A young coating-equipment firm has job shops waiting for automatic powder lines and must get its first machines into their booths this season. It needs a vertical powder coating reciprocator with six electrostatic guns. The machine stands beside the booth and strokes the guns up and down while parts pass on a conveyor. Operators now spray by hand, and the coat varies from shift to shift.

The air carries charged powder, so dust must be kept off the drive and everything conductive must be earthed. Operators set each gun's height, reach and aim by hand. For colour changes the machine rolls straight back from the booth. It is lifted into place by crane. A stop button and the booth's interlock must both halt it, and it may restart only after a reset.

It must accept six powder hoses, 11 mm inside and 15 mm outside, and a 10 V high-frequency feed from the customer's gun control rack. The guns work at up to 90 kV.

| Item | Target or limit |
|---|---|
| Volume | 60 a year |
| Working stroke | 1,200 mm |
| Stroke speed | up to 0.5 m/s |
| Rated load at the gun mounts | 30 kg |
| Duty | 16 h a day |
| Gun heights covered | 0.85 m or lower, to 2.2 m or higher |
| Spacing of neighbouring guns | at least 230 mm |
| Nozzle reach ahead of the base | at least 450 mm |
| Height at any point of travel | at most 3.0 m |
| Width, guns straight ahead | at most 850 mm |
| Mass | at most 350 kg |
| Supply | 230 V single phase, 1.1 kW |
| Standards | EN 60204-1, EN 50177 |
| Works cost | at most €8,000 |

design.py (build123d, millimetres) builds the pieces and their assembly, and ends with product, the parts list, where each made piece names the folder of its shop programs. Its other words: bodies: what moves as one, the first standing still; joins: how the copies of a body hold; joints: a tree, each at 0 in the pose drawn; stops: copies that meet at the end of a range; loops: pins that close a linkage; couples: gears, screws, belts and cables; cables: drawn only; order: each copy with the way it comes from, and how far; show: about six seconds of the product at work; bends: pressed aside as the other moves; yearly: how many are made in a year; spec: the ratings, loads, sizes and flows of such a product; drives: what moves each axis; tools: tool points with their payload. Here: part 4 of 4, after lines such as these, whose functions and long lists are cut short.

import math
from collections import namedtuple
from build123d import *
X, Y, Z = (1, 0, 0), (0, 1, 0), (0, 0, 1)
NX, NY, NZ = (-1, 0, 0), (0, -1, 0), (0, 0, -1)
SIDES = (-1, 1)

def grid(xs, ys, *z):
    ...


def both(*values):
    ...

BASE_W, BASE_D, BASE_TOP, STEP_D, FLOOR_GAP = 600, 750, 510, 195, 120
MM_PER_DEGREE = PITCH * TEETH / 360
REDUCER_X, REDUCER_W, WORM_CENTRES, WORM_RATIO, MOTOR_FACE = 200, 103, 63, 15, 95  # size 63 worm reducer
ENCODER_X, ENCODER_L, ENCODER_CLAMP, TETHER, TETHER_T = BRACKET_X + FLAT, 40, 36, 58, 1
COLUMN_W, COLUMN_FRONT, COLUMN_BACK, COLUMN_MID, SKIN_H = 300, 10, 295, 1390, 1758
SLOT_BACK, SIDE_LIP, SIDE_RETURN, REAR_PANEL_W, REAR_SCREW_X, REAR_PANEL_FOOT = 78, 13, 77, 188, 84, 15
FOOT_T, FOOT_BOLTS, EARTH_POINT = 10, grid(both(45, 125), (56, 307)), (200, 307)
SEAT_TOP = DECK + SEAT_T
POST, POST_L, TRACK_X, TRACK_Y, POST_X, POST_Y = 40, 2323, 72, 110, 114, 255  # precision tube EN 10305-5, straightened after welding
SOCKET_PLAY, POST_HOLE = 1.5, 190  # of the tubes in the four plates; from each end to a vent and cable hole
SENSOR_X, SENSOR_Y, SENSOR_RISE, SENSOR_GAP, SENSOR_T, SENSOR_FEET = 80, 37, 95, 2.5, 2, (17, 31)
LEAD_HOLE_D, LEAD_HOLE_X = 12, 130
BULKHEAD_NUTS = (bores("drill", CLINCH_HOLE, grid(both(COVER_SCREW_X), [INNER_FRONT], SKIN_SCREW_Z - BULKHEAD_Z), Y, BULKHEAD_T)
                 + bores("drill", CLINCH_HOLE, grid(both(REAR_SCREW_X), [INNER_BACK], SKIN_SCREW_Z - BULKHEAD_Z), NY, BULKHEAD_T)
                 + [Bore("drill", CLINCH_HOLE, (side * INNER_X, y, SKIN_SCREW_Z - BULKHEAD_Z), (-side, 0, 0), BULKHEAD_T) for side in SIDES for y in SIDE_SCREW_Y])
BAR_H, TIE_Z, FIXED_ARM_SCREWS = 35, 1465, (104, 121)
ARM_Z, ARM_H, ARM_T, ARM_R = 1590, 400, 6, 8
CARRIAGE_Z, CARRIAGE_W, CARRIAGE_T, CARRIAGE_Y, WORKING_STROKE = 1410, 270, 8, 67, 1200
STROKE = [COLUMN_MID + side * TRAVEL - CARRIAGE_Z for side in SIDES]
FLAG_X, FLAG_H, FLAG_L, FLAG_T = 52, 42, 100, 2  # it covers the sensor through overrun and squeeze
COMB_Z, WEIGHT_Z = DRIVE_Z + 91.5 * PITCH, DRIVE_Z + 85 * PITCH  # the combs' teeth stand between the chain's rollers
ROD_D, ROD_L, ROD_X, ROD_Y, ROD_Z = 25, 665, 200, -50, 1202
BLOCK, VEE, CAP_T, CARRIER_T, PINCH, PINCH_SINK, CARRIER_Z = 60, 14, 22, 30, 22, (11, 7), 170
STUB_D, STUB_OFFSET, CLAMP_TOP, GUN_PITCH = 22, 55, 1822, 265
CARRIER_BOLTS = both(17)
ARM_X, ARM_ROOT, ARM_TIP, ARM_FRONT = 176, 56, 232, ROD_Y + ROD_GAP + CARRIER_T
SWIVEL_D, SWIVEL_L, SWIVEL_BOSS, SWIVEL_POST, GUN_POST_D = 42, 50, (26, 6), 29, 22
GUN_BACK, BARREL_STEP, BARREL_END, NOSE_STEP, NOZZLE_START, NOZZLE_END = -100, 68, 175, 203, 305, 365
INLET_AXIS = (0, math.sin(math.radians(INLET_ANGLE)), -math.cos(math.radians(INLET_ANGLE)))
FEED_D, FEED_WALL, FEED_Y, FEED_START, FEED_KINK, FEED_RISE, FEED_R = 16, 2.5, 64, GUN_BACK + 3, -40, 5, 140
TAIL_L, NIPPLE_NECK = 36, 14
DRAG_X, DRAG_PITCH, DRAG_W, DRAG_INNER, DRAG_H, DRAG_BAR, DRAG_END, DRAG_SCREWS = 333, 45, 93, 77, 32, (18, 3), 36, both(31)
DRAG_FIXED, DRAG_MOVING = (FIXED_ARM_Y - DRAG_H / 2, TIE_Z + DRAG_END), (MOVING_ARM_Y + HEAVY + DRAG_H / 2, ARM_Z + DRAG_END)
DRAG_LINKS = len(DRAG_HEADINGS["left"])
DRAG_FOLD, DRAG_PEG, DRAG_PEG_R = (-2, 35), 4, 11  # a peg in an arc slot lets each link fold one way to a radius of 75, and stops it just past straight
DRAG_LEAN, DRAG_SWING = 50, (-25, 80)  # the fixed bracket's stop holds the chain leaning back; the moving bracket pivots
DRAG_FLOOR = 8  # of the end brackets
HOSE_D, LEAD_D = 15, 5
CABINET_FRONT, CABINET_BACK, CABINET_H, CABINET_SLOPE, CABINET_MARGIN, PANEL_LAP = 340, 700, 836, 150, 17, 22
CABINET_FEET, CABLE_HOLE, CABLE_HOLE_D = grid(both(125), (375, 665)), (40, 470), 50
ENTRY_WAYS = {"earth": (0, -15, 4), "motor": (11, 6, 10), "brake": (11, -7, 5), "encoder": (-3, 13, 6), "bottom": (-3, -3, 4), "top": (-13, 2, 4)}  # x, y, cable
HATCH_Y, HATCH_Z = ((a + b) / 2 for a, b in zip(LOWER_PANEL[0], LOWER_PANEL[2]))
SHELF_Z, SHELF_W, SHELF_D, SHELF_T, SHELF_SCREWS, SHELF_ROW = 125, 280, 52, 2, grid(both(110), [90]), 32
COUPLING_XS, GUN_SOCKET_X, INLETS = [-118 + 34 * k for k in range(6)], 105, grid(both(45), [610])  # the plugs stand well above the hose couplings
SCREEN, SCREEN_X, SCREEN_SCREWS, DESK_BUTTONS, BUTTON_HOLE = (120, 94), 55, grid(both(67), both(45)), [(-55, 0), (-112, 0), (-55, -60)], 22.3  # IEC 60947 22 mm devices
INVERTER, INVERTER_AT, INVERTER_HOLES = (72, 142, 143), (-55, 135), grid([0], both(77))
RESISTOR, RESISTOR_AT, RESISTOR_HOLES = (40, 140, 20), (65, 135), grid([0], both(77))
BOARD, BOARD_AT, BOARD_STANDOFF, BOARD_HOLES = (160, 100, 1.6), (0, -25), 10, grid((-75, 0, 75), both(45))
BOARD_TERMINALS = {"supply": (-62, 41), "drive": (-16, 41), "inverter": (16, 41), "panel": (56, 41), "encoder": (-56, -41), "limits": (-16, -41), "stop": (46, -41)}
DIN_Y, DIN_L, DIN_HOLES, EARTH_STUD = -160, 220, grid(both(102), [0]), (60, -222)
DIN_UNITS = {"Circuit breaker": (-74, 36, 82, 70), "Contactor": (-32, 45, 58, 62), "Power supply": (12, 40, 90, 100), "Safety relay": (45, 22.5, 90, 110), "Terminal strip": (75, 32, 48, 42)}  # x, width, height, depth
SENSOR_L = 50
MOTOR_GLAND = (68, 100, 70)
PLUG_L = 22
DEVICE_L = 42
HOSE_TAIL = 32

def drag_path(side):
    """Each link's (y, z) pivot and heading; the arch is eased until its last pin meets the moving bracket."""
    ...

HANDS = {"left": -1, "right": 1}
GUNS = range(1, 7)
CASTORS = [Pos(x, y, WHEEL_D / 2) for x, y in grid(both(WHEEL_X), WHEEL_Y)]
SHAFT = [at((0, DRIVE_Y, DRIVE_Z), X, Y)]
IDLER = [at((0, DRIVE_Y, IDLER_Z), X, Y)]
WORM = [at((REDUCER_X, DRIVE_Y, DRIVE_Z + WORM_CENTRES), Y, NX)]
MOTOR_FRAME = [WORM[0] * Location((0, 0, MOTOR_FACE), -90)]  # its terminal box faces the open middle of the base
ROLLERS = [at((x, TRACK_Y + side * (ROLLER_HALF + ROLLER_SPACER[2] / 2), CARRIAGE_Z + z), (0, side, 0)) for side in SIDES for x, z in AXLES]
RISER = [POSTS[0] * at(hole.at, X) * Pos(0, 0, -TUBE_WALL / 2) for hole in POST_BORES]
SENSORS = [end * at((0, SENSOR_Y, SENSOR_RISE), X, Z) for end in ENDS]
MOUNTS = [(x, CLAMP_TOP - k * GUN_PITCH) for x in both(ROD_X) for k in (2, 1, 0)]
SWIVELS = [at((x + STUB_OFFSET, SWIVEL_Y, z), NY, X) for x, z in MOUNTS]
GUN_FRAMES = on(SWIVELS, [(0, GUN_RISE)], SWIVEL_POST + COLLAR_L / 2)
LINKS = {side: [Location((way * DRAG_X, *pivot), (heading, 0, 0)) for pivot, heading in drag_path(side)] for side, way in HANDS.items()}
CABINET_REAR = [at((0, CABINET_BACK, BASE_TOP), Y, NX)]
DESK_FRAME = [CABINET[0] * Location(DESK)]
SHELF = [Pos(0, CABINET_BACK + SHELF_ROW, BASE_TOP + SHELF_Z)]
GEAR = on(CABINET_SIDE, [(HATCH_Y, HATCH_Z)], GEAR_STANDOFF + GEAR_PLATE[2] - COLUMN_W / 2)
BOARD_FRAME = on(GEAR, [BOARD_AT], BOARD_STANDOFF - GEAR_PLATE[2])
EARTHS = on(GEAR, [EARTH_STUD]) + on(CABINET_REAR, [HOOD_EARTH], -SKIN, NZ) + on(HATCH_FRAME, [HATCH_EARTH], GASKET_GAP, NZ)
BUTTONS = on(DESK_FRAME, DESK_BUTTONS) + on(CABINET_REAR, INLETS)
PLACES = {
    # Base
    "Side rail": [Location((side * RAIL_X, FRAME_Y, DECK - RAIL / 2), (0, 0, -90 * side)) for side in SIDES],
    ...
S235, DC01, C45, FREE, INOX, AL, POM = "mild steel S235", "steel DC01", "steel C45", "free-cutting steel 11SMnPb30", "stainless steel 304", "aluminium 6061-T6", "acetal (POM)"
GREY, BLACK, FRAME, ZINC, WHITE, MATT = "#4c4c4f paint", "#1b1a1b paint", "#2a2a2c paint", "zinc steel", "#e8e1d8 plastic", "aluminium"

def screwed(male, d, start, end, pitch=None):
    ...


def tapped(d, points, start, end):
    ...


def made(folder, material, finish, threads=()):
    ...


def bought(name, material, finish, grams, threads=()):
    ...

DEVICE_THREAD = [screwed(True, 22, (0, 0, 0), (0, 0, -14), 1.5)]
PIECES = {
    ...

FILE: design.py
    "Moving arm screw": {"bought": "ISO4762 M5x16"},
    "Fixed chain arm": made("fixed_chain_arm", S235, BLACK),
    "Fixed arm screw": {"bought": "ISO4762 M6x18"},
    "Drag chain fixed end": bought("drag chain end bracket 26 x 77 with pins and brass inserts", "PA6-GF30", "black plastic", 50, tapped(6, grid(DRAG_SCREWS, [-DRAG_END]), -16, -8)),
    "Drag chain moving end": bought("drag chain end bracket 26 x 77 with bores and brass inserts", "PA6-GF30", "black plastic", 50, tapped(6, grid(DRAG_SCREWS, [DRAG_END]), -16, -8)),
    "Drag chain screw": {"bought": "ISO7380 M6x16", "finish": ZINC},
    "Drag chain link": bought("drag chain link 26 x 77, pitch 45", "PA6-GF30", "black plastic", 45),
    "Cabinet front": made("cabinet_front", DC01, GREY),
    "Cabinet hood": made("cabinet_hood", DC01, GREY),
    "Cabinet side": made("cabinet_side", DC01, GREY),
    "Hatch frame": made("hatch_frame", DC01, GREY),
    "Hatch nut": {"bought": "CLINCH M6"},
    "Cabinet screw": {"bought": "ISO4762 M6x12"},
    "Lower cabinet panel": made("lower_cabinet_panel", DC01, GREY),
    "Upper cabinet panel": made("upper_cabinet_panel", DC01, GREY),
    "Handle": bought("ribbed bridge handle, 140 centres, counterbored for M6", "PA6-GF30", "black plastic", 70),
    "Handle nut": {"bought": "CLINCH M6"},
    "Handle screw": {"bought": "ISO4762 M6x16"},
    "Cabinet hatch": made("cabinet_hatch", DC01, GREY),
    "Hatch gasket": made("hatch_gasket", "foam", "black rubber"),
    "Hood nut": {"bought": "CLINCH M6"},
    "Hatch screw": {"bought": "ISO7380 M6x12"},
    "Cable entry": bought("membrane cable entry grommet IP65 for a 50 hole, six cables", "rubber EPDM", "black rubber", 20),
    "Plate standoff": {"bought": "STANDOFF M5x12"},
    "Mounting plate": made("mounting_plate", "galvanised steel DX51D", ZINC),
    "Mounting plate screw": {"bought": "ISO4762 M5x10"},
    "Inverter": bought("frequency inverter 230 V 0.75 kW 4.8 A with two-channel STO, limit inputs, brake relay, chopper and Modbus", "PC-ABS", "#3a3d42 plastic", 1100),
    "Braking resistor": bought("aluminium-clad braking resistor 200 ohm 100 W with thermal cut-out", "aluminium", "aluminium", 220),
    "DIN rail": bought("DIN rail TH35 x 7.5, 220 long", "steel", "zinc steel", 75),
    "Switchgear nut": {"bought": "CLINCH M4"},
    "Switchgear screw": {"bought": "ISO4762 M4x8"},
    "Circuit breaker": bought("two-pole circuit breaker C16, rail clip", "PA6 V0", "#e4e4e0 plastic", 220),
    "Contactor": bought("contactor 12 A with mirror contact, coil 24 V, rail clip", "PA6 V0", "#8b8e92 plastic", 240),
    "Power supply": bought("power supply 230 V to 24 V 2.5 A, rail clip", "PA6 V0", "#46679a plastic", 300),
    "Safety relay": bought("two-channel safety relay 24 V with monitored reset, four contacts and a signal output, rail clip", "PA6 V0", "#e6c41e plastic", 170),
    "Terminal strip": bought("two-tier terminal block, twelve ways with earth, rail clip", "PA6 V0", "#8b8e92 plastic", 60),
    "Board standoff": {"bought": "STANDOFF M3x10"},
    "Stroke board": made("stroke_board", "FR4", "green"),
    "Board screw": {"bought": "ISO4762 M3x8"},
    "Earth stud": {"bought": "STUD M6x16"},
    "Earth nut": {"bought": "ISO4032 M6"},
    "Earth screw": {"bought": "ISO7380 M6x8"},
    "Touch panel": bought("4.3 inch touch panel 24 V, Modbus", "PC-ABS", "black plastic", 280, tapped(4, SCREEN_SCREWS, 0, 8)),
    "Touch panel screw": {"bought": "ISO4762 M4x8"},
    "Emergency stop button": bought("emergency stop button 22 mm, two NC contacts", "PA6 V0", "#c0281e plastic", 50, DEVICE_THREAD),
    "Main switch": bought("two-pole rotary main switch 22 mm, 230 V 20 A", "PA6 V0", "black plastic", 70, DEVICE_THREAD),
    "Reset button": bought("push button 22 mm, blue, one NO contact", "PA6 V0", "#2b56a0 plastic", 35, DEVICE_THREAD),
    "Mains inlet": bought("keyed panel connector 22 mm, 2P + E, 230 V 16 A", "PA6 V0", "#2b56a0 plastic", 40, DEVICE_THREAD),
    "Signal socket": bought("keyed panel connector 22 mm, 19 poles", "PA6 V0", "black plastic", 40, DEVICE_THREAD),
    "Device nut": bought("lock nut M22 x 1.5", "brass", "chrome", 9, [screwed(False, 22, (0, 0, 0), (0, 0, 5), 1.5)]),
    "Hose shelf": made("hose_shelf", DC01, GREY),
    "Shelf screw": {"bought": "ISO7380 M6x8"},
    "Hose coupling": bought("bulkhead hose coupling M16 x 1.5 for 11 mm hose", "brass", "chrome", 55, [screwed(True, 16, (0, 0, 0), (0, 0, -16), 1.5)]),
    "Hose coupling nut": {"bought": "ISO4035 M16x1.5"},
}


# ---------------------------------------------------------------- Bodies, joins and joints
def every(*names):
    return [f"{name}-{k + 1}" for name in names for k in range(len(PLACES[name]))]


def nth(name, *numbers):
    return [f"{name}-{k}" for k in numbers]


def batch(name, k, size):
    """The k-th run of so many copies."""
    return every(name)[(k - 1) * size:k * size]


def place_of(copy):
    name, _, number = copy.rpartition("-")
    return PLACES[name][int(number) - 1]


def point(frame, *local):
    return tuple(round(v, 3) for v in (frame * Pos(*local or (0, 0, 0))).position)


def heading(frame, way=Z):
    return tuple(round(v, 5) for v in (frame * Pos(*way)).position - frame.position)


def joined(how, firsts, seconds):
    """Each of the firsts with its share of the seconds."""
    return [[first, seconds[k * len(seconds) // len(firsts)], how] for k, first in enumerate(firsts)]


def welded(firsts, seconds):
    return [[a, b, "weld"] for a in firsts for b in seconds]


def hinge(name, parent, where, axis, **more):
    return {"name": name, "type": "hinge", "on": parent, "moves": name, "at": where, "axis": axis, **more}


def link_name(side, k):
    return f"{side} drag link {k + 1}"


GUN_PIECES = ["Gun post", "Gun collar", "Collar screw", "Gun barrel", "Cascade", "Gun resistor", "Gun nose", "Powder inlet", "Feed tube", "Hose nipple", "Gun back plate",
              "Duct seal", "Venturi sleeve", "Venturi seal", "Electrode support", "Electrode", "Nozzle", "Deflector", "Post pin", "Tip resistor", "Plug nut", "Nipple nut"]
BODIES = {
    "frame": ["Column seat-1"],
    "carriage": every("Carriage plate", "Roller axle", "Eccentric axle", "Roller bearing inner ring", "Roller spacer", "Axle washer", "Axle nut", "Carriage arm", "Left carriage arm", "Arm screw", "Striker",
                      "Sensor flag", "Striker screw", "Chain block", "Chain block screw", "Rod carrier", "Carrier screw", "Gun rod", "Moving chain arm", "Moving arm screw", "Drag chain moving end")
    + ["Chain comb-1", "Chain keeper-1", *batch("Keeper screw", 1, 4), *batch("Clamp cap", 1, 4), *batch("Pinch screw", 1, 8), *batch("Drag chain screw", 2, 4)],
    "counterweight": every("Weight carrier", "Weight plate", "Weight bolt", "Weight shoe", "Shoe washer", "Shoe screw") + ["Chain comb-2", "Chain keeper-2", *batch("Keeper screw", 2, 4)],
    "drive shaft": every("Drive shaft", "Drive sprocket", "Sprocket key", "Reducer key", "Sprocket set screw", "Flange bearing inner ring", "Bearing set screw", "Reducer wheel",
                         "Encoder shaft", "Encoder set screw"),
    "motor rotor": every("Motor rotor", "Reducer worm"),
    "idler": every("Idler sprocket", "Idler bearing outer ring"),
    **{f"roller {k}": [f"Guide roller-{k}", *batch("Roller bearing outer ring", k, 2)] for k in range(1, len(ROLLERS) + 1)},
    **{f"castor {k + 1}": [copy] for k, copy in enumerate(every("Castor wheel"))},
    **{f"mount {k}": [f"Cross clamp-{k}", *batch("Clamp cap", k + 2, 2), *batch("Pinch screw", k + 4, 2), *batch("Stub pinch screw", k, 2)] for k in GUNS},
    **{f"stub {k}": [f"{name}-{k}" for name in ("Stub arm", "Stub nut", "Swivel head", "Star knob")] for k in GUNS},
    **{f"gun {k}": [f"{name}-{k}" for name in GUN_PIECES] + batch("Back plate screw", k, 3) for k in GUNS},
    **{link_name(side, k): [copy] for n, side in enumerate(HANDS) for k, copy in enumerate(batch("Drag chain link", n + 1, DRAG_LINKS))},
}
JOINS = [
    # MIG welds of the chassis and the column; TIG on the covers' corners, ground flush
    *welded(every("Side rail"), every("Front rail", "Rear rail", "Cross tube", "Castor beam", "Front floor", "Rear floor")), *welded(every("Column seat"), every("Cross tube")),
    *welded(["Jack pad-1"], ["Castor beam-1"]), *welded(nth("Jack pad", 2, 3), ["Cross tube-2"]),
    *welded(every("Track", "Rear post"), every("Foot plate", "Bulkhead", "Head plate")), *welded(every("Rear tie"), every("Rear post")), *welded(every("Bearing cheek"), every("Foot plate")),
    *welded(every("Base back", "Shroud bearer"), every("Base shroud")), *welded(every("Cap wall"), every("Cap top")), *welded(every("Stop bar"), every("Track")),
    *welded(every("Cabinet side", "Hatch frame"), every("Cabinet front", "Cabinet hood")), *welded(every("Cabinet hood"), every("Cabinet front")),
    *welded(["Lower cabinet panel-1", "Upper cabinet panel-1"], every("Cabinet side")), *welded(["Upper cabinet panel-2"], every("Hatch frame")),
    ["Hatch gasket-1", "Hatch frame-1", "glue"], *joined("glue", every("Filter mat"), every("Base hatch")),
    ["Nameplate-1", "Cap wall-1", "glue"], *joined("glue", every("Slot flap"), ["Front cover-1", "Front cover-1", "Side panel-2", "Side panel-1"]),
    *joined("press", every("Base front nut"), every("Base front")), *joined("press", every("Shroud nut"), every("Base shroud")), *joined("press", every("Hood nut"), every("Cabinet hood")),
    *joined("press", every("Bulkhead nut"), every("Bulkhead")), *joined("press", every("Tie nut"), every("Rear tie")), *joined("press", every("Base back nut"), every("Base back")),
    *joined("crimp", every("Rivet nut"), [*every("Side rail"), *every("Front rail") * 2, *every("Side rail"), *every("Rear rail") * 2]),
    *joined("press", every("Earth stud"), every("Mounting plate", "Cabinet hood", "Cabinet hatch")),
    *joined("press", every("Hatch nut"), every("Hatch frame")), *joined("press", every("Handle nut"), every("Upper cabinet panel")), *joined("press", every("Plate standoff"), every("Cabinet side")),
    *joined("press", every("Board standoff", "Switchgear nut"), every("Mounting plate")), *joined("clamp", every(*DIN_UNITS), every("DIN rail")),
    ["Cable entry-1", "Base shroud-1", "snap"], *joined("snap", every("Lead grommet"), every("Bulkhead")), *joined("snap", every("Post grommet"), ["Rear post-1"]),
    *joined("press", every("Idler bearing outer ring"), every("Idler sprocket")), *joined("press", every("Roller bearing outer ring"), every("Guide roller")),
    *joined("clamp", every("Rod carrier"), every("Gun rod")), *joined("clamp", batch("Clamp cap", 1, 4), every("Gun rod")),
    *joined("clamp", every("Gun collar"), every("Gun barrel")), *joined("glue", every("Powder inlet"), every("Gun nose")), *joined("press", every("Feed tube"), every("Powder inlet")),
    *joined("press", every("Feed tube"), every("Hose nipple")), *joined("press", every("Gun post"), every("Gun collar")), *joined("press", every("Post pin"), every("Gun post")),
]
# The settings by hand end at or just short of the next clamp, gun, drag chain or cover, or at about half a turn; the stubs and the top and bottom clamps pull right out.
# Each range holds with the rest as drawn, but for the middle clamps', which need the top ones raised by 75 first, and the wide ones need their hoses laid anew
# Jack screws, eccentric axles, chain take-up and sensor slots are set once and locked by nuts, and have no joints here
HEIGHT_RANGES = [[-130, 68], [-77, 143], [-2, 85]] * 2
SWING_RANGES = [[-170, 15], [-9, 12], [-120, 15], [-32, 98], [-12, 6], [-32, 80]]
STUB_RETREATS = [30, 30, 30, 164, 210.8, 210.8]
ROLL_RANGES = [both(180), both(150), both(150)] * 2
AIM_RANGES = [[-155, 67], [-143, 67], [-167, 67], [-67, 179], [-67, 151], [-67, 151]]


def link_range(side, k):
    headings = [90 - DRAG_LEAN] + [h for _, h in drag_path(side)]
    return [round(end - headings[k + 1] + headings[k], 1) for end in DRAG_FOLD]


JOINTS = [
    {"name": "lift", "type": "slide", "on": "frame", "moves": "carriage", "at": (0, TRACK_Y, CARRIAGE_Z), "axis": Z, "range": STROKE},
    {"name": "counterweight", "type": "slide", "on": "frame", "moves": "counterweight", "at": (0, POST_Y, WEIGHT_Z), "axis": Z, "range": [-STROKE[1], -STROKE[0]]},
    hinge("drive shaft", "frame", point(SHAFT[0]), X), hinge("motor rotor", "frame", point(WORM[0]), Y), hinge("idler", "frame", point(IDLER[0]), X),
    *[hinge(f"roller {k + 1}", "carriage", point(place), Y) for k, place in enumerate(ROLLERS)],
    *[hinge(f"castor {k + 1}", "frame", point(place), X) for k, place in enumerate(CASTORS)],
    *[{"name": f"mount {k}", "type": "turn-slide", "on": "carriage", "moves": f"mount {k}", "at": (x, ROD_Y, z), "axis": Z, "range": {"slide": HEIGHT_RANGES[k - 1], "turn": SWING_RANGES[k - 1]},
       "holds_by": [f"Clamp cap-{2 * k + 3}", f"Gun rod-{1 + (x > 0)}"]} | ({"after": {f"mount {k + 1}.slide": 75}} if k % 3 == 2 else {"comes_out": True})
      for k, (x, z) in zip(GUNS, MOUNTS)],
    *[{"name": f"stub {k}", "type": "turn-slide", "on": f"mount {k}", "moves": f"stub {k}", "at": (x + STUB_OFFSET, ROD_Y, z), "axis": NY, "comes_out": True,
       "range": {"slide": [-STUB_RETREATS[k - 1], BLOCK + 5], "turn": ROLL_RANGES[k - 1]}, "holds_by": [f"Clamp cap-{2 * k + 4}", f"Stub arm-{k}"]} for k, (x, z) in zip(GUNS, MOUNTS)],
    *[hinge(f"gun {k}", f"stub {k}", point(place, 0, 0, SWIVEL_POST), Z, range=AIM_RANGES[k - 1], holds_by=[f"Star knob-{k}", f"Gun post-{k}"]) for k, place in zip(GUNS, SWIVELS)],
    *[hinge(link_name(side, k), link_name(side, k - 1) if k else "frame", point(place), X, range=link_range(side, k), limp=True) for side in HANDS for k, place in enumerate(LINKS[side])],
]
COUPLES = [
    {"follows": "drive shaft", "drive": "lift", "ratio": -1 / MM_PER_DEGREE, "between": ["Drive sprocket-1", "Chain comb-1"], "belt": "Roller chain-1"},
    {"follows": "idler", "drive": "drive shaft", "ratio": 1, "between": ["Idler sprocket-1", "Drive sprocket-1"], "belt": "Roller chain-1"},
    {"follows": "counterweight", "drive": "drive shaft", "ratio": MM_PER_DEGREE, "between": ["Chain comb-2", "Drive sprocket-1"], "belt": "Roller chain-1"},
    {"follows": "motor rotor", "drive": "drive shaft", "ratio": WORM_RATIO, "between": ["Reducer worm-1", "Reducer wheel-1"], "unit": True},
]


# ---------------------------------------------------------------- Order of assembly
def put(copies, way=None, travel=80):
    return [{"put": [copies] if isinstance(copies, str) else copies} | ({"from": way, "travel": travel} if way else {})]


def fit(copies, travel=40, way=Z):
    """Copies that each go in along their own axis: one step for each direction."""
    ways = {}
    for copy in copies:
        ways.setdefault(heading(place_of(copy), way), []).append(copy)
    return [step for direction, same in ways.items() for step in put(same, direction, travel)]


def singly(copies, travel=40):
    return [step for copy in copies for step in fit([copy], travel)]


def through_hatch(copies, travel):
    """Small parts that a hand brings in through the cabinet's hatch."""
    steps = []
    for copy in copies:
        first = Vector(heading(place_of(copy))) * travel
        free = place_of(copy).position + first
        steps.append({"put": [copy], "path": [tuple(first), (-free.X, HATCH_Y - free.Y, BASE_TOP + HATCH_Z - free.Z), (COLUMN_W, 0, 0)]})
    return steps


def aside(name, steps, way=None, travel=80):
    return [{"group": name, "steps": steps}, *put(f"@{name}", way, travel)]


def wheel_steps(wheel, bearing, k, spacer):
    """Two bearings, with the spacer between their inner rings."""
    rings = [[f"{bearing} outer ring-{n}", f"{bearing} inner ring-{n}"] for n in (2 * k - 1, 2 * k)]
    return put(wheel) + fit(rings[0], 30, NZ) + fit([spacer], 30) + fit(rings[1], 30)


def roller_steps(numbers):
    return [step for k in numbers for step in aside(f"roller {k}", wheel_steps(f"Guide roller-{k}", "Roller bearing", k, f"Roller spacer-{k}"), Y, 65)]


def gun_steps(k):
    mount = (put(f"Cross clamp-{k}", X, 30) + put(f"Clamp cap-{2 * k + 3}", NX, 30) + fit(batch("Pinch screw", k + 4, 2), 120)
             + aside(f"stub {k}", put(f"Stub arm-{k}") + put(f"Stub nut-{k}", NY) + put(f"Swivel head-{k}", NY), X, 30) + put(f"Clamp cap-{2 * k + 4}", X, 30) + fit(batch("Stub pinch screw", k, 2)))
    collar = put(f"Gun collar-{k}") + put(f"Gun post-{k}", NZ) + put(f"Post pin-{k}", Y)
    cascade = put(f"Cascade-{k}") + put(f"Gun resistor-{k}", NY)  # bedded in dielectric grease, which fills the barrel
    gun = (put(f"Gun barrel-{k}") + aside(f"collar {k}", collar, Y, 110) + fit([f"Collar screw-{k}"]) + aside(f"cascade {k}", cascade, Y, 360) + put(f"Duct seal-{k}", NY)
           + aside(f"nose {k}", put(f"Gun nose-{k}") + put(f"Powder inlet-{k}", NY, 140), NY, 90) + put(f"Tip resistor-{k}", NY, 90)
           + aside(f"venturi {k}", put(f"Venturi sleeve-{k}") + put(f"Venturi seal-{k}", Y), NY, 100) + put(f"Electrode support-{k}", NY) + put(f"Nozzle-{k}", NY)
           + put(f"Electrode-{k}", NY) + put(f"Deflector-{k}", NY) + fit([f"Feed tube-{k}"], 30, INLET_AXIS)
           + aside(f"back plate {k}", put(f"Gun back plate-{k}") + put(f"Hose nipple-{k}", NY) + fit([f"Nipple nut-{k}"]), Y) + fit(batch("Back plate screw", k, 3) + [f"Plug nut-{k}"]))
    return mount + aside(f"gun {k}", gun, Z, 65) + fit([f"Star knob-{k}"])


def earth_steps(k):
    return fit([f"Earth stud-{k}"], 20, NZ) + fit([f"Earth nut-{k}"], 20)


def cabinet_steps():
    """The welded box, then what its walls carry."""
    uppers = [aside(f"upper panel {k}", put(f"Upper cabinet panel-{k}") + fit(batch("Handle nut", k, 2)), way) for k, way in ((1, NX), (2, X))]
    left = put("Cabinet side-1") + put(every("Plate standoff"), NX) + put("Lower cabinet panel-1", NX) + uppers[0]
    right = put("Hatch frame-1") + fit(every("Hatch nut")) + uppers[1]
    return (put("Cabinet front-1") + aside("cabinet hood", put("Cabinet hood-1") + fit(every("Hood nut")) + earth_steps(2), Y) + aside("left wall", left, NX) + aside("right wall", right, X)
            + fit(every("Handle", "Hatch gasket")) + fit(every("Handle screw"), 60) + fit(every("Touch panel", "Emergency stop button", "Main switch", "Reset button", "Mains inlet") + ["Signal socket-1"], 50)
            + through_hatch(every("Touch panel screw") + nth("Device nut", 1, 2, 3, 4, 5), 50))


# The screws of the drive, carriage, counterweight and chain arms go in with medium thread lock.
ORDER = [
    *aside("chassis", put("Side rail-1") + put(every("Front rail", "Rear rail", "Cross tube"), Z) + put("Side rail-2", X) + put(every("Castor beam"), NZ) + put(every("Front floor", "Rear floor"), Z)
           + put("Column seat-1", Z) + put(every("Jack pad"), NZ) + [step for k in range(1, 5) for step in put([f"Castor fork-{k}", f"Castor wheel-{k}"], NZ)] + fit(every("Castor bolt"), 20)
           + [step for k in range(1, 4) for step in aside(f"jack {k}", put(f"Jack screw-{k}") + put(f"Jack nut-{k}", Z), NZ, 30)] + fit(every("Rivet nut"), 20, NZ)),
    # The tubes lie in a jig; each bulkhead slides on from its own end up to a stop bar, and the end plates go on flush
    *aside("column", put("Track-1") + put(every("Stop bar"), X) + put("Track-2", X)
           + [step for k, way in ((1, NZ), (2, Z)) for step in aside(f"bulkhead {k}", put(f"Bulkhead-{k}") + fit(batch("Bulkhead nut", k, len(BULKHEAD_NUTS)), 15), way, 380)]
           + put(every("Rear post"), Z, 2150) + aside("foot", put("Foot plate-1") + put(every("Bearing cheek"), Z), NZ, 200)
           + put("Head plate-1", Z) + aside("tie", put("Rear tie-1") + fit(every("Tie nut")), Y), Z), *fit(every("Foot bolt", "Earth screw")),
    *put("Drive sprocket-1", Z, 140), *aside("shaft", put("Drive shaft-1") + fit(["Sprocket key-1"]), X, 200), *fit(every("Sprocket set screw"), 20),
    *[step for k in (1, 2) for step in fit([f"Flange bearing housing-{k}", f"Flange bearing inner ring-{k}"], 260)], *fit(every("Bearing washer"), 30),
    *fit(every("Bearing bolt", "Bearing set screw"), 32), *fit(["Reducer key-1"]),
    *aside("gearmotor", put(every("Reducer case", "Reducer wheel", "Reducer worm")) + put(every("Motor stator", "Motor rotor"), Y) + singly(every("Motor bolt"), 22), X, 230),
    *put("Reducer bracket-1", X), *fit(every("Reducer washer", "Bracket washer")), *fit(every("Reducer bolt", "Bracket bolt")),
    *put(every("Encoder body", "Encoder shaft"), X), *fit(every("Encoder screw", "Encoder set screw")),
    *put(every("Tension stud"), NZ), *put(nth("Tension nut", 1, 2), NZ, 110), *put(nth("Tension nut", 3, 4), NZ, 110),
    *aside("idler", wheel_steps("Idler sprocket-1", "Idler bearing", 1, "Idler spacer-2") + put("Idler axle-1", X) + put("Idler spacer-1", NX) + put("Idler spacer-3", X)
           + put("Idler hanger-1", NX) + put("Idler hanger-2", X) + fit(every("Idler bolt")), NZ, 60), *put(nth("Tension nut", 5, 6), NZ, 45),
    *aside("carriage", put("Carriage plate-1") + put(every("Roller axle", "Eccentric axle"), Y) + fit(every("Axle washer")) + fit(batch("Axle nut", 1, 6))
           + roller_steps(range(1, 7)) + put(batch("Roller spacer", 3, 6), Y) + put(every("Striker"), Y)
           + put(every("Sensor flag", "Carriage arm", "Left carriage arm"), NY) + fit(every("Striker screw", "Arm screw"))
           + put("Chain block-1", Y) + fit(every("Chain block screw")) + put(every("Rod carrier"), NY) + fit(every("Carrier screw")), NY, 160),
    *roller_steps(range(7, 13)), *put(batch("Roller spacer", 4, 6), Y, 30), *fit(batch("Axle nut", 2, 6), 30), *put("Chain comb-1", Y, 30),
    {"put": ["Roller chain-1"], "in_place": "threaded"}, *fit(["Chain keeper-1"]), *fit(batch("Keeper screw", 1, 4), 45), *put("Chain comb-2", NY, 30),
    {"group": "counterweight", "steps": put("Weight carrier-1") + [step for copy in every("Weight plate") for step in put(copy, NY)] + fit(every("Weight bolt"), 70)},
    {"put": ["@counterweight"], "path": [(0, 0, 40), (COLUMN_W, 0, 0)]},
    *[{"put": batch("Weight shoe", k, 2), "path": [(30 * side, 0, 0), (0, 0, 20), (0, 120, 0)]} for k, side in enumerate(SIDES, 1)],
    *fit(every("Shoe washer")), *fit(every("Shoe screw"), 70), *fit(["Chain keeper-2"]), *fit(batch("Keeper screw", 2, 4), 45),
    *fit(every("Bumper", "Lead grommet", "Post grommet", "Sensor bracket")), *fit(every("Sensor bracket screw")),
    *[step for k in (1, 2) for step in aside(f"sensor {k}", put(f"Limit sensor-{k}") + fit([f"Sensor nut-{k}"]), heading(SENSORS[k - 1]), 35)], *fit(nth("Sensor nut", 3, 4), 28),
    *aside("base front", put("Base front-1") + fit(every("Base front nut")), NY), *fit(every("Base front screw")), *put("Tread plate-1", Z), *fit(every("Tread screw")),
    *aside("shroud", put("Base shroud-1") + fit(every("Shroud nut")) + put(every("Shroud bearer"), NZ) + aside("base back", put("Base back-1") + fit(every("Base back nut")), Y), Y, 760),

    *fit(every("Shroud screw")), *[step for k, way in ((1, Y), (2, X)) for step in aside(f"base hatch {k}", put(f"Base hatch-{k}") + fit(batch("Filter mat", k, 2)), way)],
    *fit(every("Base hatch screw")),
    *aside("right side", put("Side panel-1") + put("Slot flap-4", NY), X), *aside("left side", put("Side panel-2") + put("Slot flap-3", NY), NX), *fit(every("Side panel screw")),
    {"put": ["Rear panel-1"], "path": [(0, 0, REAR_PANEL_FOOT + 5), (0, 20, 0), (0, 0, CABINET_H)]}, *fit(every("Rear panel screw")),
    *aside("cover", put("Front cover-1") + put(nth("Slot flap", 1, 2), Y), NY, 140), *fit(every("Cover screw")),
    *aside("cap", put("Cap top-1") + put("Cap wall-1", NY) + put("Cap wall-2", Y) + put("Nameplate-1", NY), Z, 250), *fit(every("Cap top screw", "Lifting eye")),
    *aside("cabinet", cabinet_steps(), Z), *through_hatch(every("Cabinet screw", "Cable entry"), 40),
    *aside("switchgear", put("Mounting plate-1") + put(every("Board standoff", "Switchgear nut") + ["Earth stud-1"], NX)
           + fit(every("Inverter", "Braking resistor", "DIN rail", "Stroke board") + ["Earth nut-1"])
           + fit(every("Switchgear screw", "Board screw")) + [step for copy in every(*DIN_UNITS) for step in put(copy, Y, DIN_L)], X, 320), *fit(every("Mounting plate screw")),
    *aside("hatch", put("Cabinet hatch-1") + earth_steps(3), Y), *fit(every("Hatch screw")), *put("Hose shelf-1", Y), *fit(every("Shelf screw")),
    *fit(every("Hose coupling") + ["Signal socket-2"], 50), *fit(every("Hose coupling nut") + ["Device nut-6"], 45),
    *put(every("Gun rod"), NY), *put(batch("Clamp cap", 1, 4), NY), *fit(batch("Pinch screw", 1, 8)),
    *[step for k in GUNS for step in gun_steps(k)],
    *put("Moving chain arm-1", X), *put("Moving chain arm-2", NX), *put(every("Fixed chain arm"), Y), *fit(every("Moving arm screw", "Fixed arm screw")),
    *put(every("Drag chain fixed end"), NY), *put(every("Drag chain moving end"), Y), *fit(every("Drag chain screw"), 20),
    *[{"put": [copy], "in_place": "opened"} for copy in every("Drag chain link")],
]


# ---------------------------------------------------------------- Hoses and wiring
def cable(d, finish, *points):
    return {"d": d, "finish": finish, "through": list(points)}


def run(body, *points, start=None, end=None):
    """Points of one body; each is passed in the direction from the point before to the point after."""
    ways = [tuple(round(v, 3) for v in (Vector(b) - Vector(a)).normalized()) for a, b in zip(points[:1] + points, points[1:] + points[-1:])]
    return [[body, p, way] for p, way in zip(points, [start or ways[0], *ways[1:-1], end or ways[-1]])]


def up_the_chain(side, source, lane, layer=0, first=Z):
    """From a fitting on the hose shelf up to the fixed arm and through every link of a drag chain."""
    x, y = HANDS[side] * DRAG_X + lane, DRAG_FIXED[0] - DRAG_FLOOR / 2 - layer
    round_shelf = [(source[0] * 1.2, CABINET_BACK + SHELF_ROW + 5, source[2]), (source[0] * 1.2, CABINET_BACK + SHELF_D + 14, BASE_TOP + SHELF_Z)] * (first == Y)
    rise = run("frame", source, *round_shelf, (source[0], 742, 790), (HANDS[side] * 170 + lane / 2, 735, 925 + HANDS[side] * -lane), (HANDS[side] * 245 + lane * 0.7, 620, 1045), (x - HANDS[side] * 18, y + 60, 1200),
               (x, y, TIE_Z - 60), (x, y, TIE_Z), start=first, end=Z)
    links = [[link_name(side, k), point(place, lane, DRAG_PITCH / 2, layer), heading(place, Y)] for k, place in enumerate(LINKS[side])]
    return rise + links + [["carriage", (x, DRAG_MOVING[0] + DRAG_FLOOR / 2 + layer, ARM_Z), NZ]]


def to_gun(k, chain, across, fitting):
    """On from a drag chain's moving bracket, in one sweep across the carriage, to a fitting on the back of a gun."""
    end = point(GUN_FRAMES[k - 1], *fitting)
    return [*chain, *run("carriage", chain[-1][1], *across, end)[1:-1], [f"gun {k}", end, NY]]


def hose(k, colour, side, coupling, lane, *across):
    source = point(SHELF[0], COUPLING_XS[coupling], 0, HOSE_TAIL)
    return cable(HOSE_D, f"{colour} plastic", *to_gun(k, up_the_chain(side, source, lane), across, (0, FEED_Y, GUN_BACK - TAIL_L)))


def gun_lead(k, lane, *across):
    """From the gun socket through the right drag chain to the cascade's plug."""
    source = point(SHELF[0], GUN_SOCKET_X, 0, 20)
    return cable(LEAD_D, "black rubber", *to_gun(k, up_the_chain("right", source, lane), across, (0, 0, GUN_BACK - PLUG_L)))


def wire(d, finish, start, end, *between):
    """Between two (point, way out) terminals on the frame."""
    return cable(d, finish, *run("frame", start[0], *between, end[0], start=start[1], end=tuple(-v for v in end[1])))


def joined(*lengths):
    """One cable of lengths that meet on the two sides of a grommet, which it passes square on."""
    return {**lengths[0], "through": [p for length in lengths for p in length["through"]]}


def rail_terminal(name, top, right=1):
    x, w, h, depth = DIN_UNITS[name]
    return point(GEAR[0], x + right * w / 4, DIN_Y + top * (h / 2 - 4), depth - 14), X


def board_terminal(name):
    return point(BOARD_FRAME[0], *BOARD_TERMINALS[name], BOARD[2] + 1), X


def inverter_terminal(x, control=False):
    """The power row, or the control row above it."""
    return point(GEAR[0], INVERTER_AT[0] + x, INVERTER_AT[1] - (30 if control else 55), INVERTER[2]), X


def resistor_terminal(x):
    return point(GEAR[0], RESISTOR_AT[0] + x, RESISTOR_AT[1] - 60, RESISTOR[2]), X


def device_terminal(k):
    return point(BUTTONS[k], 0, 0, -DEVICE_L), heading(BUTTONS[k], NZ)


def earth_terminal(k):
    return point(EARTHS[k], 0, 0, 14), heading(EARTHS[k])


def jumper(d, finish, start, end):
    """Inside the cabinet, in a loop that stands clear of the switchgear."""
    (_, y0, z0), (_, y1, z1) = start[0], end[0]
    crest = run("frame", (60, y0, z0), (60, (y0 + y1) / 2, (z0 + z1) / 2), (60, y1, z1))[1]
    return cable(d, finish, ["frame", *start], crest, ["frame", end[0], tuple(-v for v in end[1])])


def through_entry(way, finish, start, end, *between):
    """From the switchgear down through the cabinet's cable entry."""
    dx, dy, d = ENTRY_WAYS[way]
    x, y = CABLE_HOLE[0] + dx, CABLE_HOLE[1] + dy
    return joined(wire(d, finish, start, ((x, y, BASE_TOP + 15), Z), (x + 10, start[0][1], start[0][2] - 55)), wire(d, finish, ((x, y, BASE_TOP - 15), NZ), end, *between))


def carriage_earth(side, lane, layer):
    """From a screw of the hose shelf through a drag chain to a screw of the lower rod carrier."""
    way, z = HANDS[side], ARM_Z - CARRIER_Z + CARRIER_BOLTS[1]
    source = point(CABINET_REAR[0], *SHELF_SCREWS[way < 0], SHELF_T + 3)
    return cable(4, EARTH, *up_the_chain(side, source, lane, layer, Y),
                 *run("carriage", (way * 300, 55, ARM_Z - 80), (way * 230, 50, z + 10), (way * ROD_X, ARM_FRONT + ARM_T + 8, z), end=NY))


MAINS, SIGNAL, EARTH = "black rubber", "#77797c plastic", "#7fae2e plastic"
HOSES = [  # each leaves its moving bracket straight down
    hose(2, "#a9afc6", "left", 3, 19, (-307, 30, 1553), (-292, -3, 1536), (-274, -39, 1548), (-238, -80, 1600), (-186, -126, 1665)),
    hose(5, "#a9afc6", "left", 2, 3, (-317, 37, 1542), (-286, 7, 1513), (-244, -24, 1502), (-188, -28, 1493), (-70, -45, 1478), (60, -70, 1528), (165, -100, 1630), (228, -140, 1688)),
    hose(4, "#c7a696", "left", 1, -13, (-296, -2, 1504), (-241, -25, 1481), (-194, -28, 1473), (-70, -48, 1456), (90, -70, 1462), (190, -115, 1450)),
    hose(1, "#bb9078", "left", 0, -29, (-315, -20, 1492), (-220, -80, 1462), (-172, -140, 1442)),
    hose(6, "#a4523a", "right", 5, 29, (333, -24, 1513), (292, -94, 1582), (290, -32, 1750), (291, -15, 1850), (275, -70, 1940)),
    hose(3, "#a4523a", "right", 4, 12, (320, 9, 1503), (250, -26, 1477), (185, -26, 1470), (60, -10, 1465), (-105, -8, 1465), (-158, -8, 1540), (-158, -11, 1740), (-116, -11, 1850), (-124, -70, 1940)),
]
GUN_LEADS = [  # those of the left guns cross the cover behind the hose of gun 4
    gun_lead(1, -23, (293, -15, 1495), (227, -97, 1460), (90, -55, 1462), (-50, -37, 1448), (-120, -80, 1405)),
    gun_lead(2, -29, (286, -13, 1499), (223, -92, 1456), (90, -49, 1460), (-50, -29, 1455), (-126, -60, 1430), (-142, -115, 1490), (-124, -160, 1590)),
    gun_lead(3, -35, (280, -10, 1502), (220, -86, 1458), (90, -41, 1462), (-40, -21, 1455), (-105, -55, 1434), (-115, -95, 1490), (-107, -95, 1672), (-121, -140, 1855)),
    gun_lead(4, -17, (305, 0, 1535), (275, -60, 1515), (237, -120, 1487), (237, -150, 1415)),
    gun_lead(5, -11, (310, 0, 1530), (278, -58, 1507), (273, -125, 1500), (273, -160, 1585)),
    gun_lead(6, -5, (315, 0, 1525), (287, -54, 1500), (274, -100, 1536), (291, -100, 1672), (279, -140, 1855)),
]
# Supply: 230 V single phase, 16 A, at the mains inlet, through the main switch and the circuit breaker.
#   230 V, 11 A: contactor to inverter; the inverter gives 3 x 230 V, 4.8 A (7.2 peak) to the motor (3.4 A) by the motor cable, and feeds the braking resistor.
#   24 V, 2.5 A from the power supply, never switched by the stop circuit: stroke board and encoder 0.2 A, touch panel 0.3 A, safety relay and contactor 0.3 A, brake 1 A.
# Stop button and booth interlock: in series in both channels of the safety relay. Its contacts open both STO inputs, the brake's feed and the contactor's coil;
#   its signal output tells the board. It pulls in again only by the reset button, through the contactor's mirror contact.
# Brake: fed through the safety relay and the inverter's brake relay, so it is switched on the DC side, with only a varistor across its coil.
# Limit sensors: by the terminal strip to the inverter's two limit inputs, each of which stops its direction at 4 m/s2 whatever the board does, and to the board for homing.
# Board to inverter: speed by Modbus, with a time-out; run and ready by wires of their own. Encoder: two optocoupler inputs of the board.
# Braking resistor: its thermal cut-out lies in the contactor's coil circuit.
# Guns: 10 V high frequency from the gun rack, by the socket on the hose shelf and one lead each, whose screen earths the cascade's plug, the back plate and the hose nipple.
# Earth: inlet to mounting plate, then to cabinet, hatch and chassis; the motor by its cable's fourth core; through each drag chain to a rod carrier,
#   from where bare metal leads on through rod, clamps, stub arms and swivel heads to the posts.
# Each cable but the earth wires holds all the cores of its circuit, return included; plugs, lugs and the ties at the drag chains' ends aren't drawn
STOP, SWITCH, RESET, INLET, INTERLOCK = (device_terminal(k) for k in range(len(BUTTONS)))
WIRING = [
    wire(8, MAINS, INLET, SWITCH, (80, 570, 1150)),
    jumper(7, MAINS, SWITCH, rail_terminal("Circuit breaker", 1)),
    jumper(6, MAINS, rail_terminal("Circuit breaker", -1, -1), rail_terminal("Contactor", -1)),
    jumper(5, MAINS, rail_terminal("Circuit breaker", -1), rail_terminal("Power supply", -1)),
    jumper(7, MAINS, rail_terminal("Contactor", 1, -1), inverter_terminal(-24)),
    jumper(5, MAINS, inverter_terminal(24), resistor_terminal(-10)),
    jumper(4, SIGNAL, rail_terminal("Power supply", 1, -1), rail_terminal("Terminal strip", 1)),
    jumper(4, SIGNAL, rail_terminal("Terminal strip", -1), rail_terminal("Safety relay", -1, -1)),
    jumper(4, SIGNAL, rail_terminal("Power supply", 1), board_terminal("supply")),
    jumper(5, SIGNAL, STOP, rail_terminal("Safety relay", 1)),
    jumper(5, SIGNAL, INTERLOCK, rail_terminal("Safety relay", -1)),
    jumper(4, SIGNAL, RESET, rail_terminal("Safety relay", 1)),
    jumper(5, SIGNAL, rail_terminal("Safety relay", 1, -1), rail_terminal("Contactor", 1)),  # coil and mirror contact
    jumper(4, SIGNAL, rail_terminal("Contactor", 1), resistor_terminal(10)),  # thermal cut-out
    jumper(5, SIGNAL, rail_terminal("Safety relay", 1, -1), inverter_terminal(24, True)),  # STO and brake feed
    jumper(4, SIGNAL, rail_terminal("Safety relay", 1), board_terminal("stop")),
    jumper(4, SIGNAL, rail_terminal("Terminal strip", 1, -1), inverter_terminal(12, True)),  # limit inputs
    jumper(4, SIGNAL, rail_terminal("Terminal strip", 1, -1), board_terminal("limits")),
    jumper(4, SIGNAL, board_terminal("drive"), inverter_terminal(-12, True)),
    jumper(4, SIGNAL, board_terminal("inverter"), inverter_terminal(0, True)),
    jumper(5, SIGNAL, board_terminal("panel"), (point(DESK_FRAME[0], SCREEN_X, 0, -30), heading(DESK_FRAME[0], NZ))),
    jumper(4, EARTH, INLET, earth_terminal(0)), jumper(4, EARTH, earth_terminal(0), earth_terminal(1)), jumper(4, EARTH, earth_terminal(1), earth_terminal(2)),
    carriage_earth("left", 11, 9), carriage_earth("right", 1, 0),
    through_entry("earth", EARTH, earth_terminal(0), ((*EARTH_POINT, SEAT_TOP + 3), Z), (40, 400, 280), (150, 320, 225)),
    through_entry("motor", MAINS, inverter_terminal(-8), (point(MOTOR_FRAME[0], *MOTOR_GLAND), NZ), (30, 460, 260), (70, 400, 215)),
    through_entry("brake", MAINS, inverter_terminal(-24, True), (point(MOTOR_FRAME[0], *MOTOR_GLAND[:2], MOTOR_GLAND[2] - 8), NZ), (30, 440, 260), (65, 380, 215)),
    through_entry("encoder", SIGNAL, board_terminal("encoder"), (point(SHAFT[0], 0, 29, ENCODER_X + 18), Z), (100, 440, 455), (240, 300, 450), (275, 205, 390)),
    through_entry("bottom", SIGNAL, rail_terminal("Terminal strip", -1, -1), (point(SENSORS[0], 0, 0, FLAG_X + SENSOR_GAP + SENSOR_L), X), (40, 400, 465), (60, 230, 475), (120, 150, 480),
                  (LEAD_HOLE_X, 60, 490), *[(LEAD_HOLE_X, SENSOR_Y, z) for z in (525, 545, 590)]),
    # Inside the left rear post, out of the counterweight's way
    joined(through_entry("top", SIGNAL, rail_terminal("Terminal strip", -1, -1), (point(RISER[0], 0, 0, 6), X), (-20, 400, 420), (-45, 290, 385)),
           wire(4, SIGNAL, *[(point(grommet, 0, 0, -4), NX) for grommet in RISER], *[(-POST_X - 8, POST_Y, SEAT_TOP + z) for z in (POST_HOLE + 22, POST_L / 2, POST_L - POST_HOLE - 22)]),
           wire(4, SIGNAL, (point(RISER[1], 0, 0, 6), X), (point(SENSORS[1], 0, 0, FLAG_X + SENSOR_GAP + SENSOR_L), NX),
                (-62, 215, 2315), (-120, 150, 2300), (-LEAD_HOLE_X, 60, 2290), *[(-LEAD_HOLE_X, SENSOR_Y, z) for z in (2255, 2235, 2190)])),
]

product = {
    "name": "Vertical powder coating reciprocator, six guns",
    "yearly": 60,
    "pieces": PIECES,
    "bodies": BODIES,
    "joins": JOINS,
    "joints": JOINTS,
    "stops": [{"joint": "lift", "at": STROKE[0], "between": ["Striker-1", "Bumper-1"]}, {"joint": "lift", "at": STROKE[1], "between": ["Striker-2", "Bumper-3"]}],
    "loops": [{"between": [link_name(side, DRAG_LINKS - 1), "carriage"], "at": (way * DRAG_X, *DRAG_MOVING), "axis": X} for side, way in HANDS.items()],
    "couples": COUPLES,
    "bends": [[flap, arm] for flap, arm in zip(every("Slot flap"), every("Left carriage arm", "Carriage arm") * 2)],
    # 5.1 N m x 15 x 0.8 on the sprocket's 50.7 mm radius; the inverter gives 150% at peak, and full speed at 51 Hz
    "drives": [{"joint": "lift", "by": ["Motor stator-1", "Motor rotor-1"], "rated": 1200, "peak": 1800, "speed": 500, "brake": True}],
    "tools": [{"on": copy, "at": point(place_of(copy), 0, 0, ROD_L / 2), "payload_kg": 15} for copy in every("Gun rod")],
    "cables": HOSES + GUN_LEADS + WIRING,
    "order": ORDER,
    "show": [{"move": {"lift": 560}, "seconds": 1.7}, {"move": {"lift": -600}, "seconds": 3.5}, {"move": {"lift": 0}, "seconds": 1.8}],
    "spec": {"grams": 267000, "volts": 230, "watts": 1100,
             "flows": [{"of": "air", "bar": 0.3, "in": point(GUN_FRAMES[0], 0, FEED_Y, GUN_BACK - TAIL_L + 2), "out": point(GUN_FRAMES[0], 0, 8, NOZZLE_END - 3)}]},
}
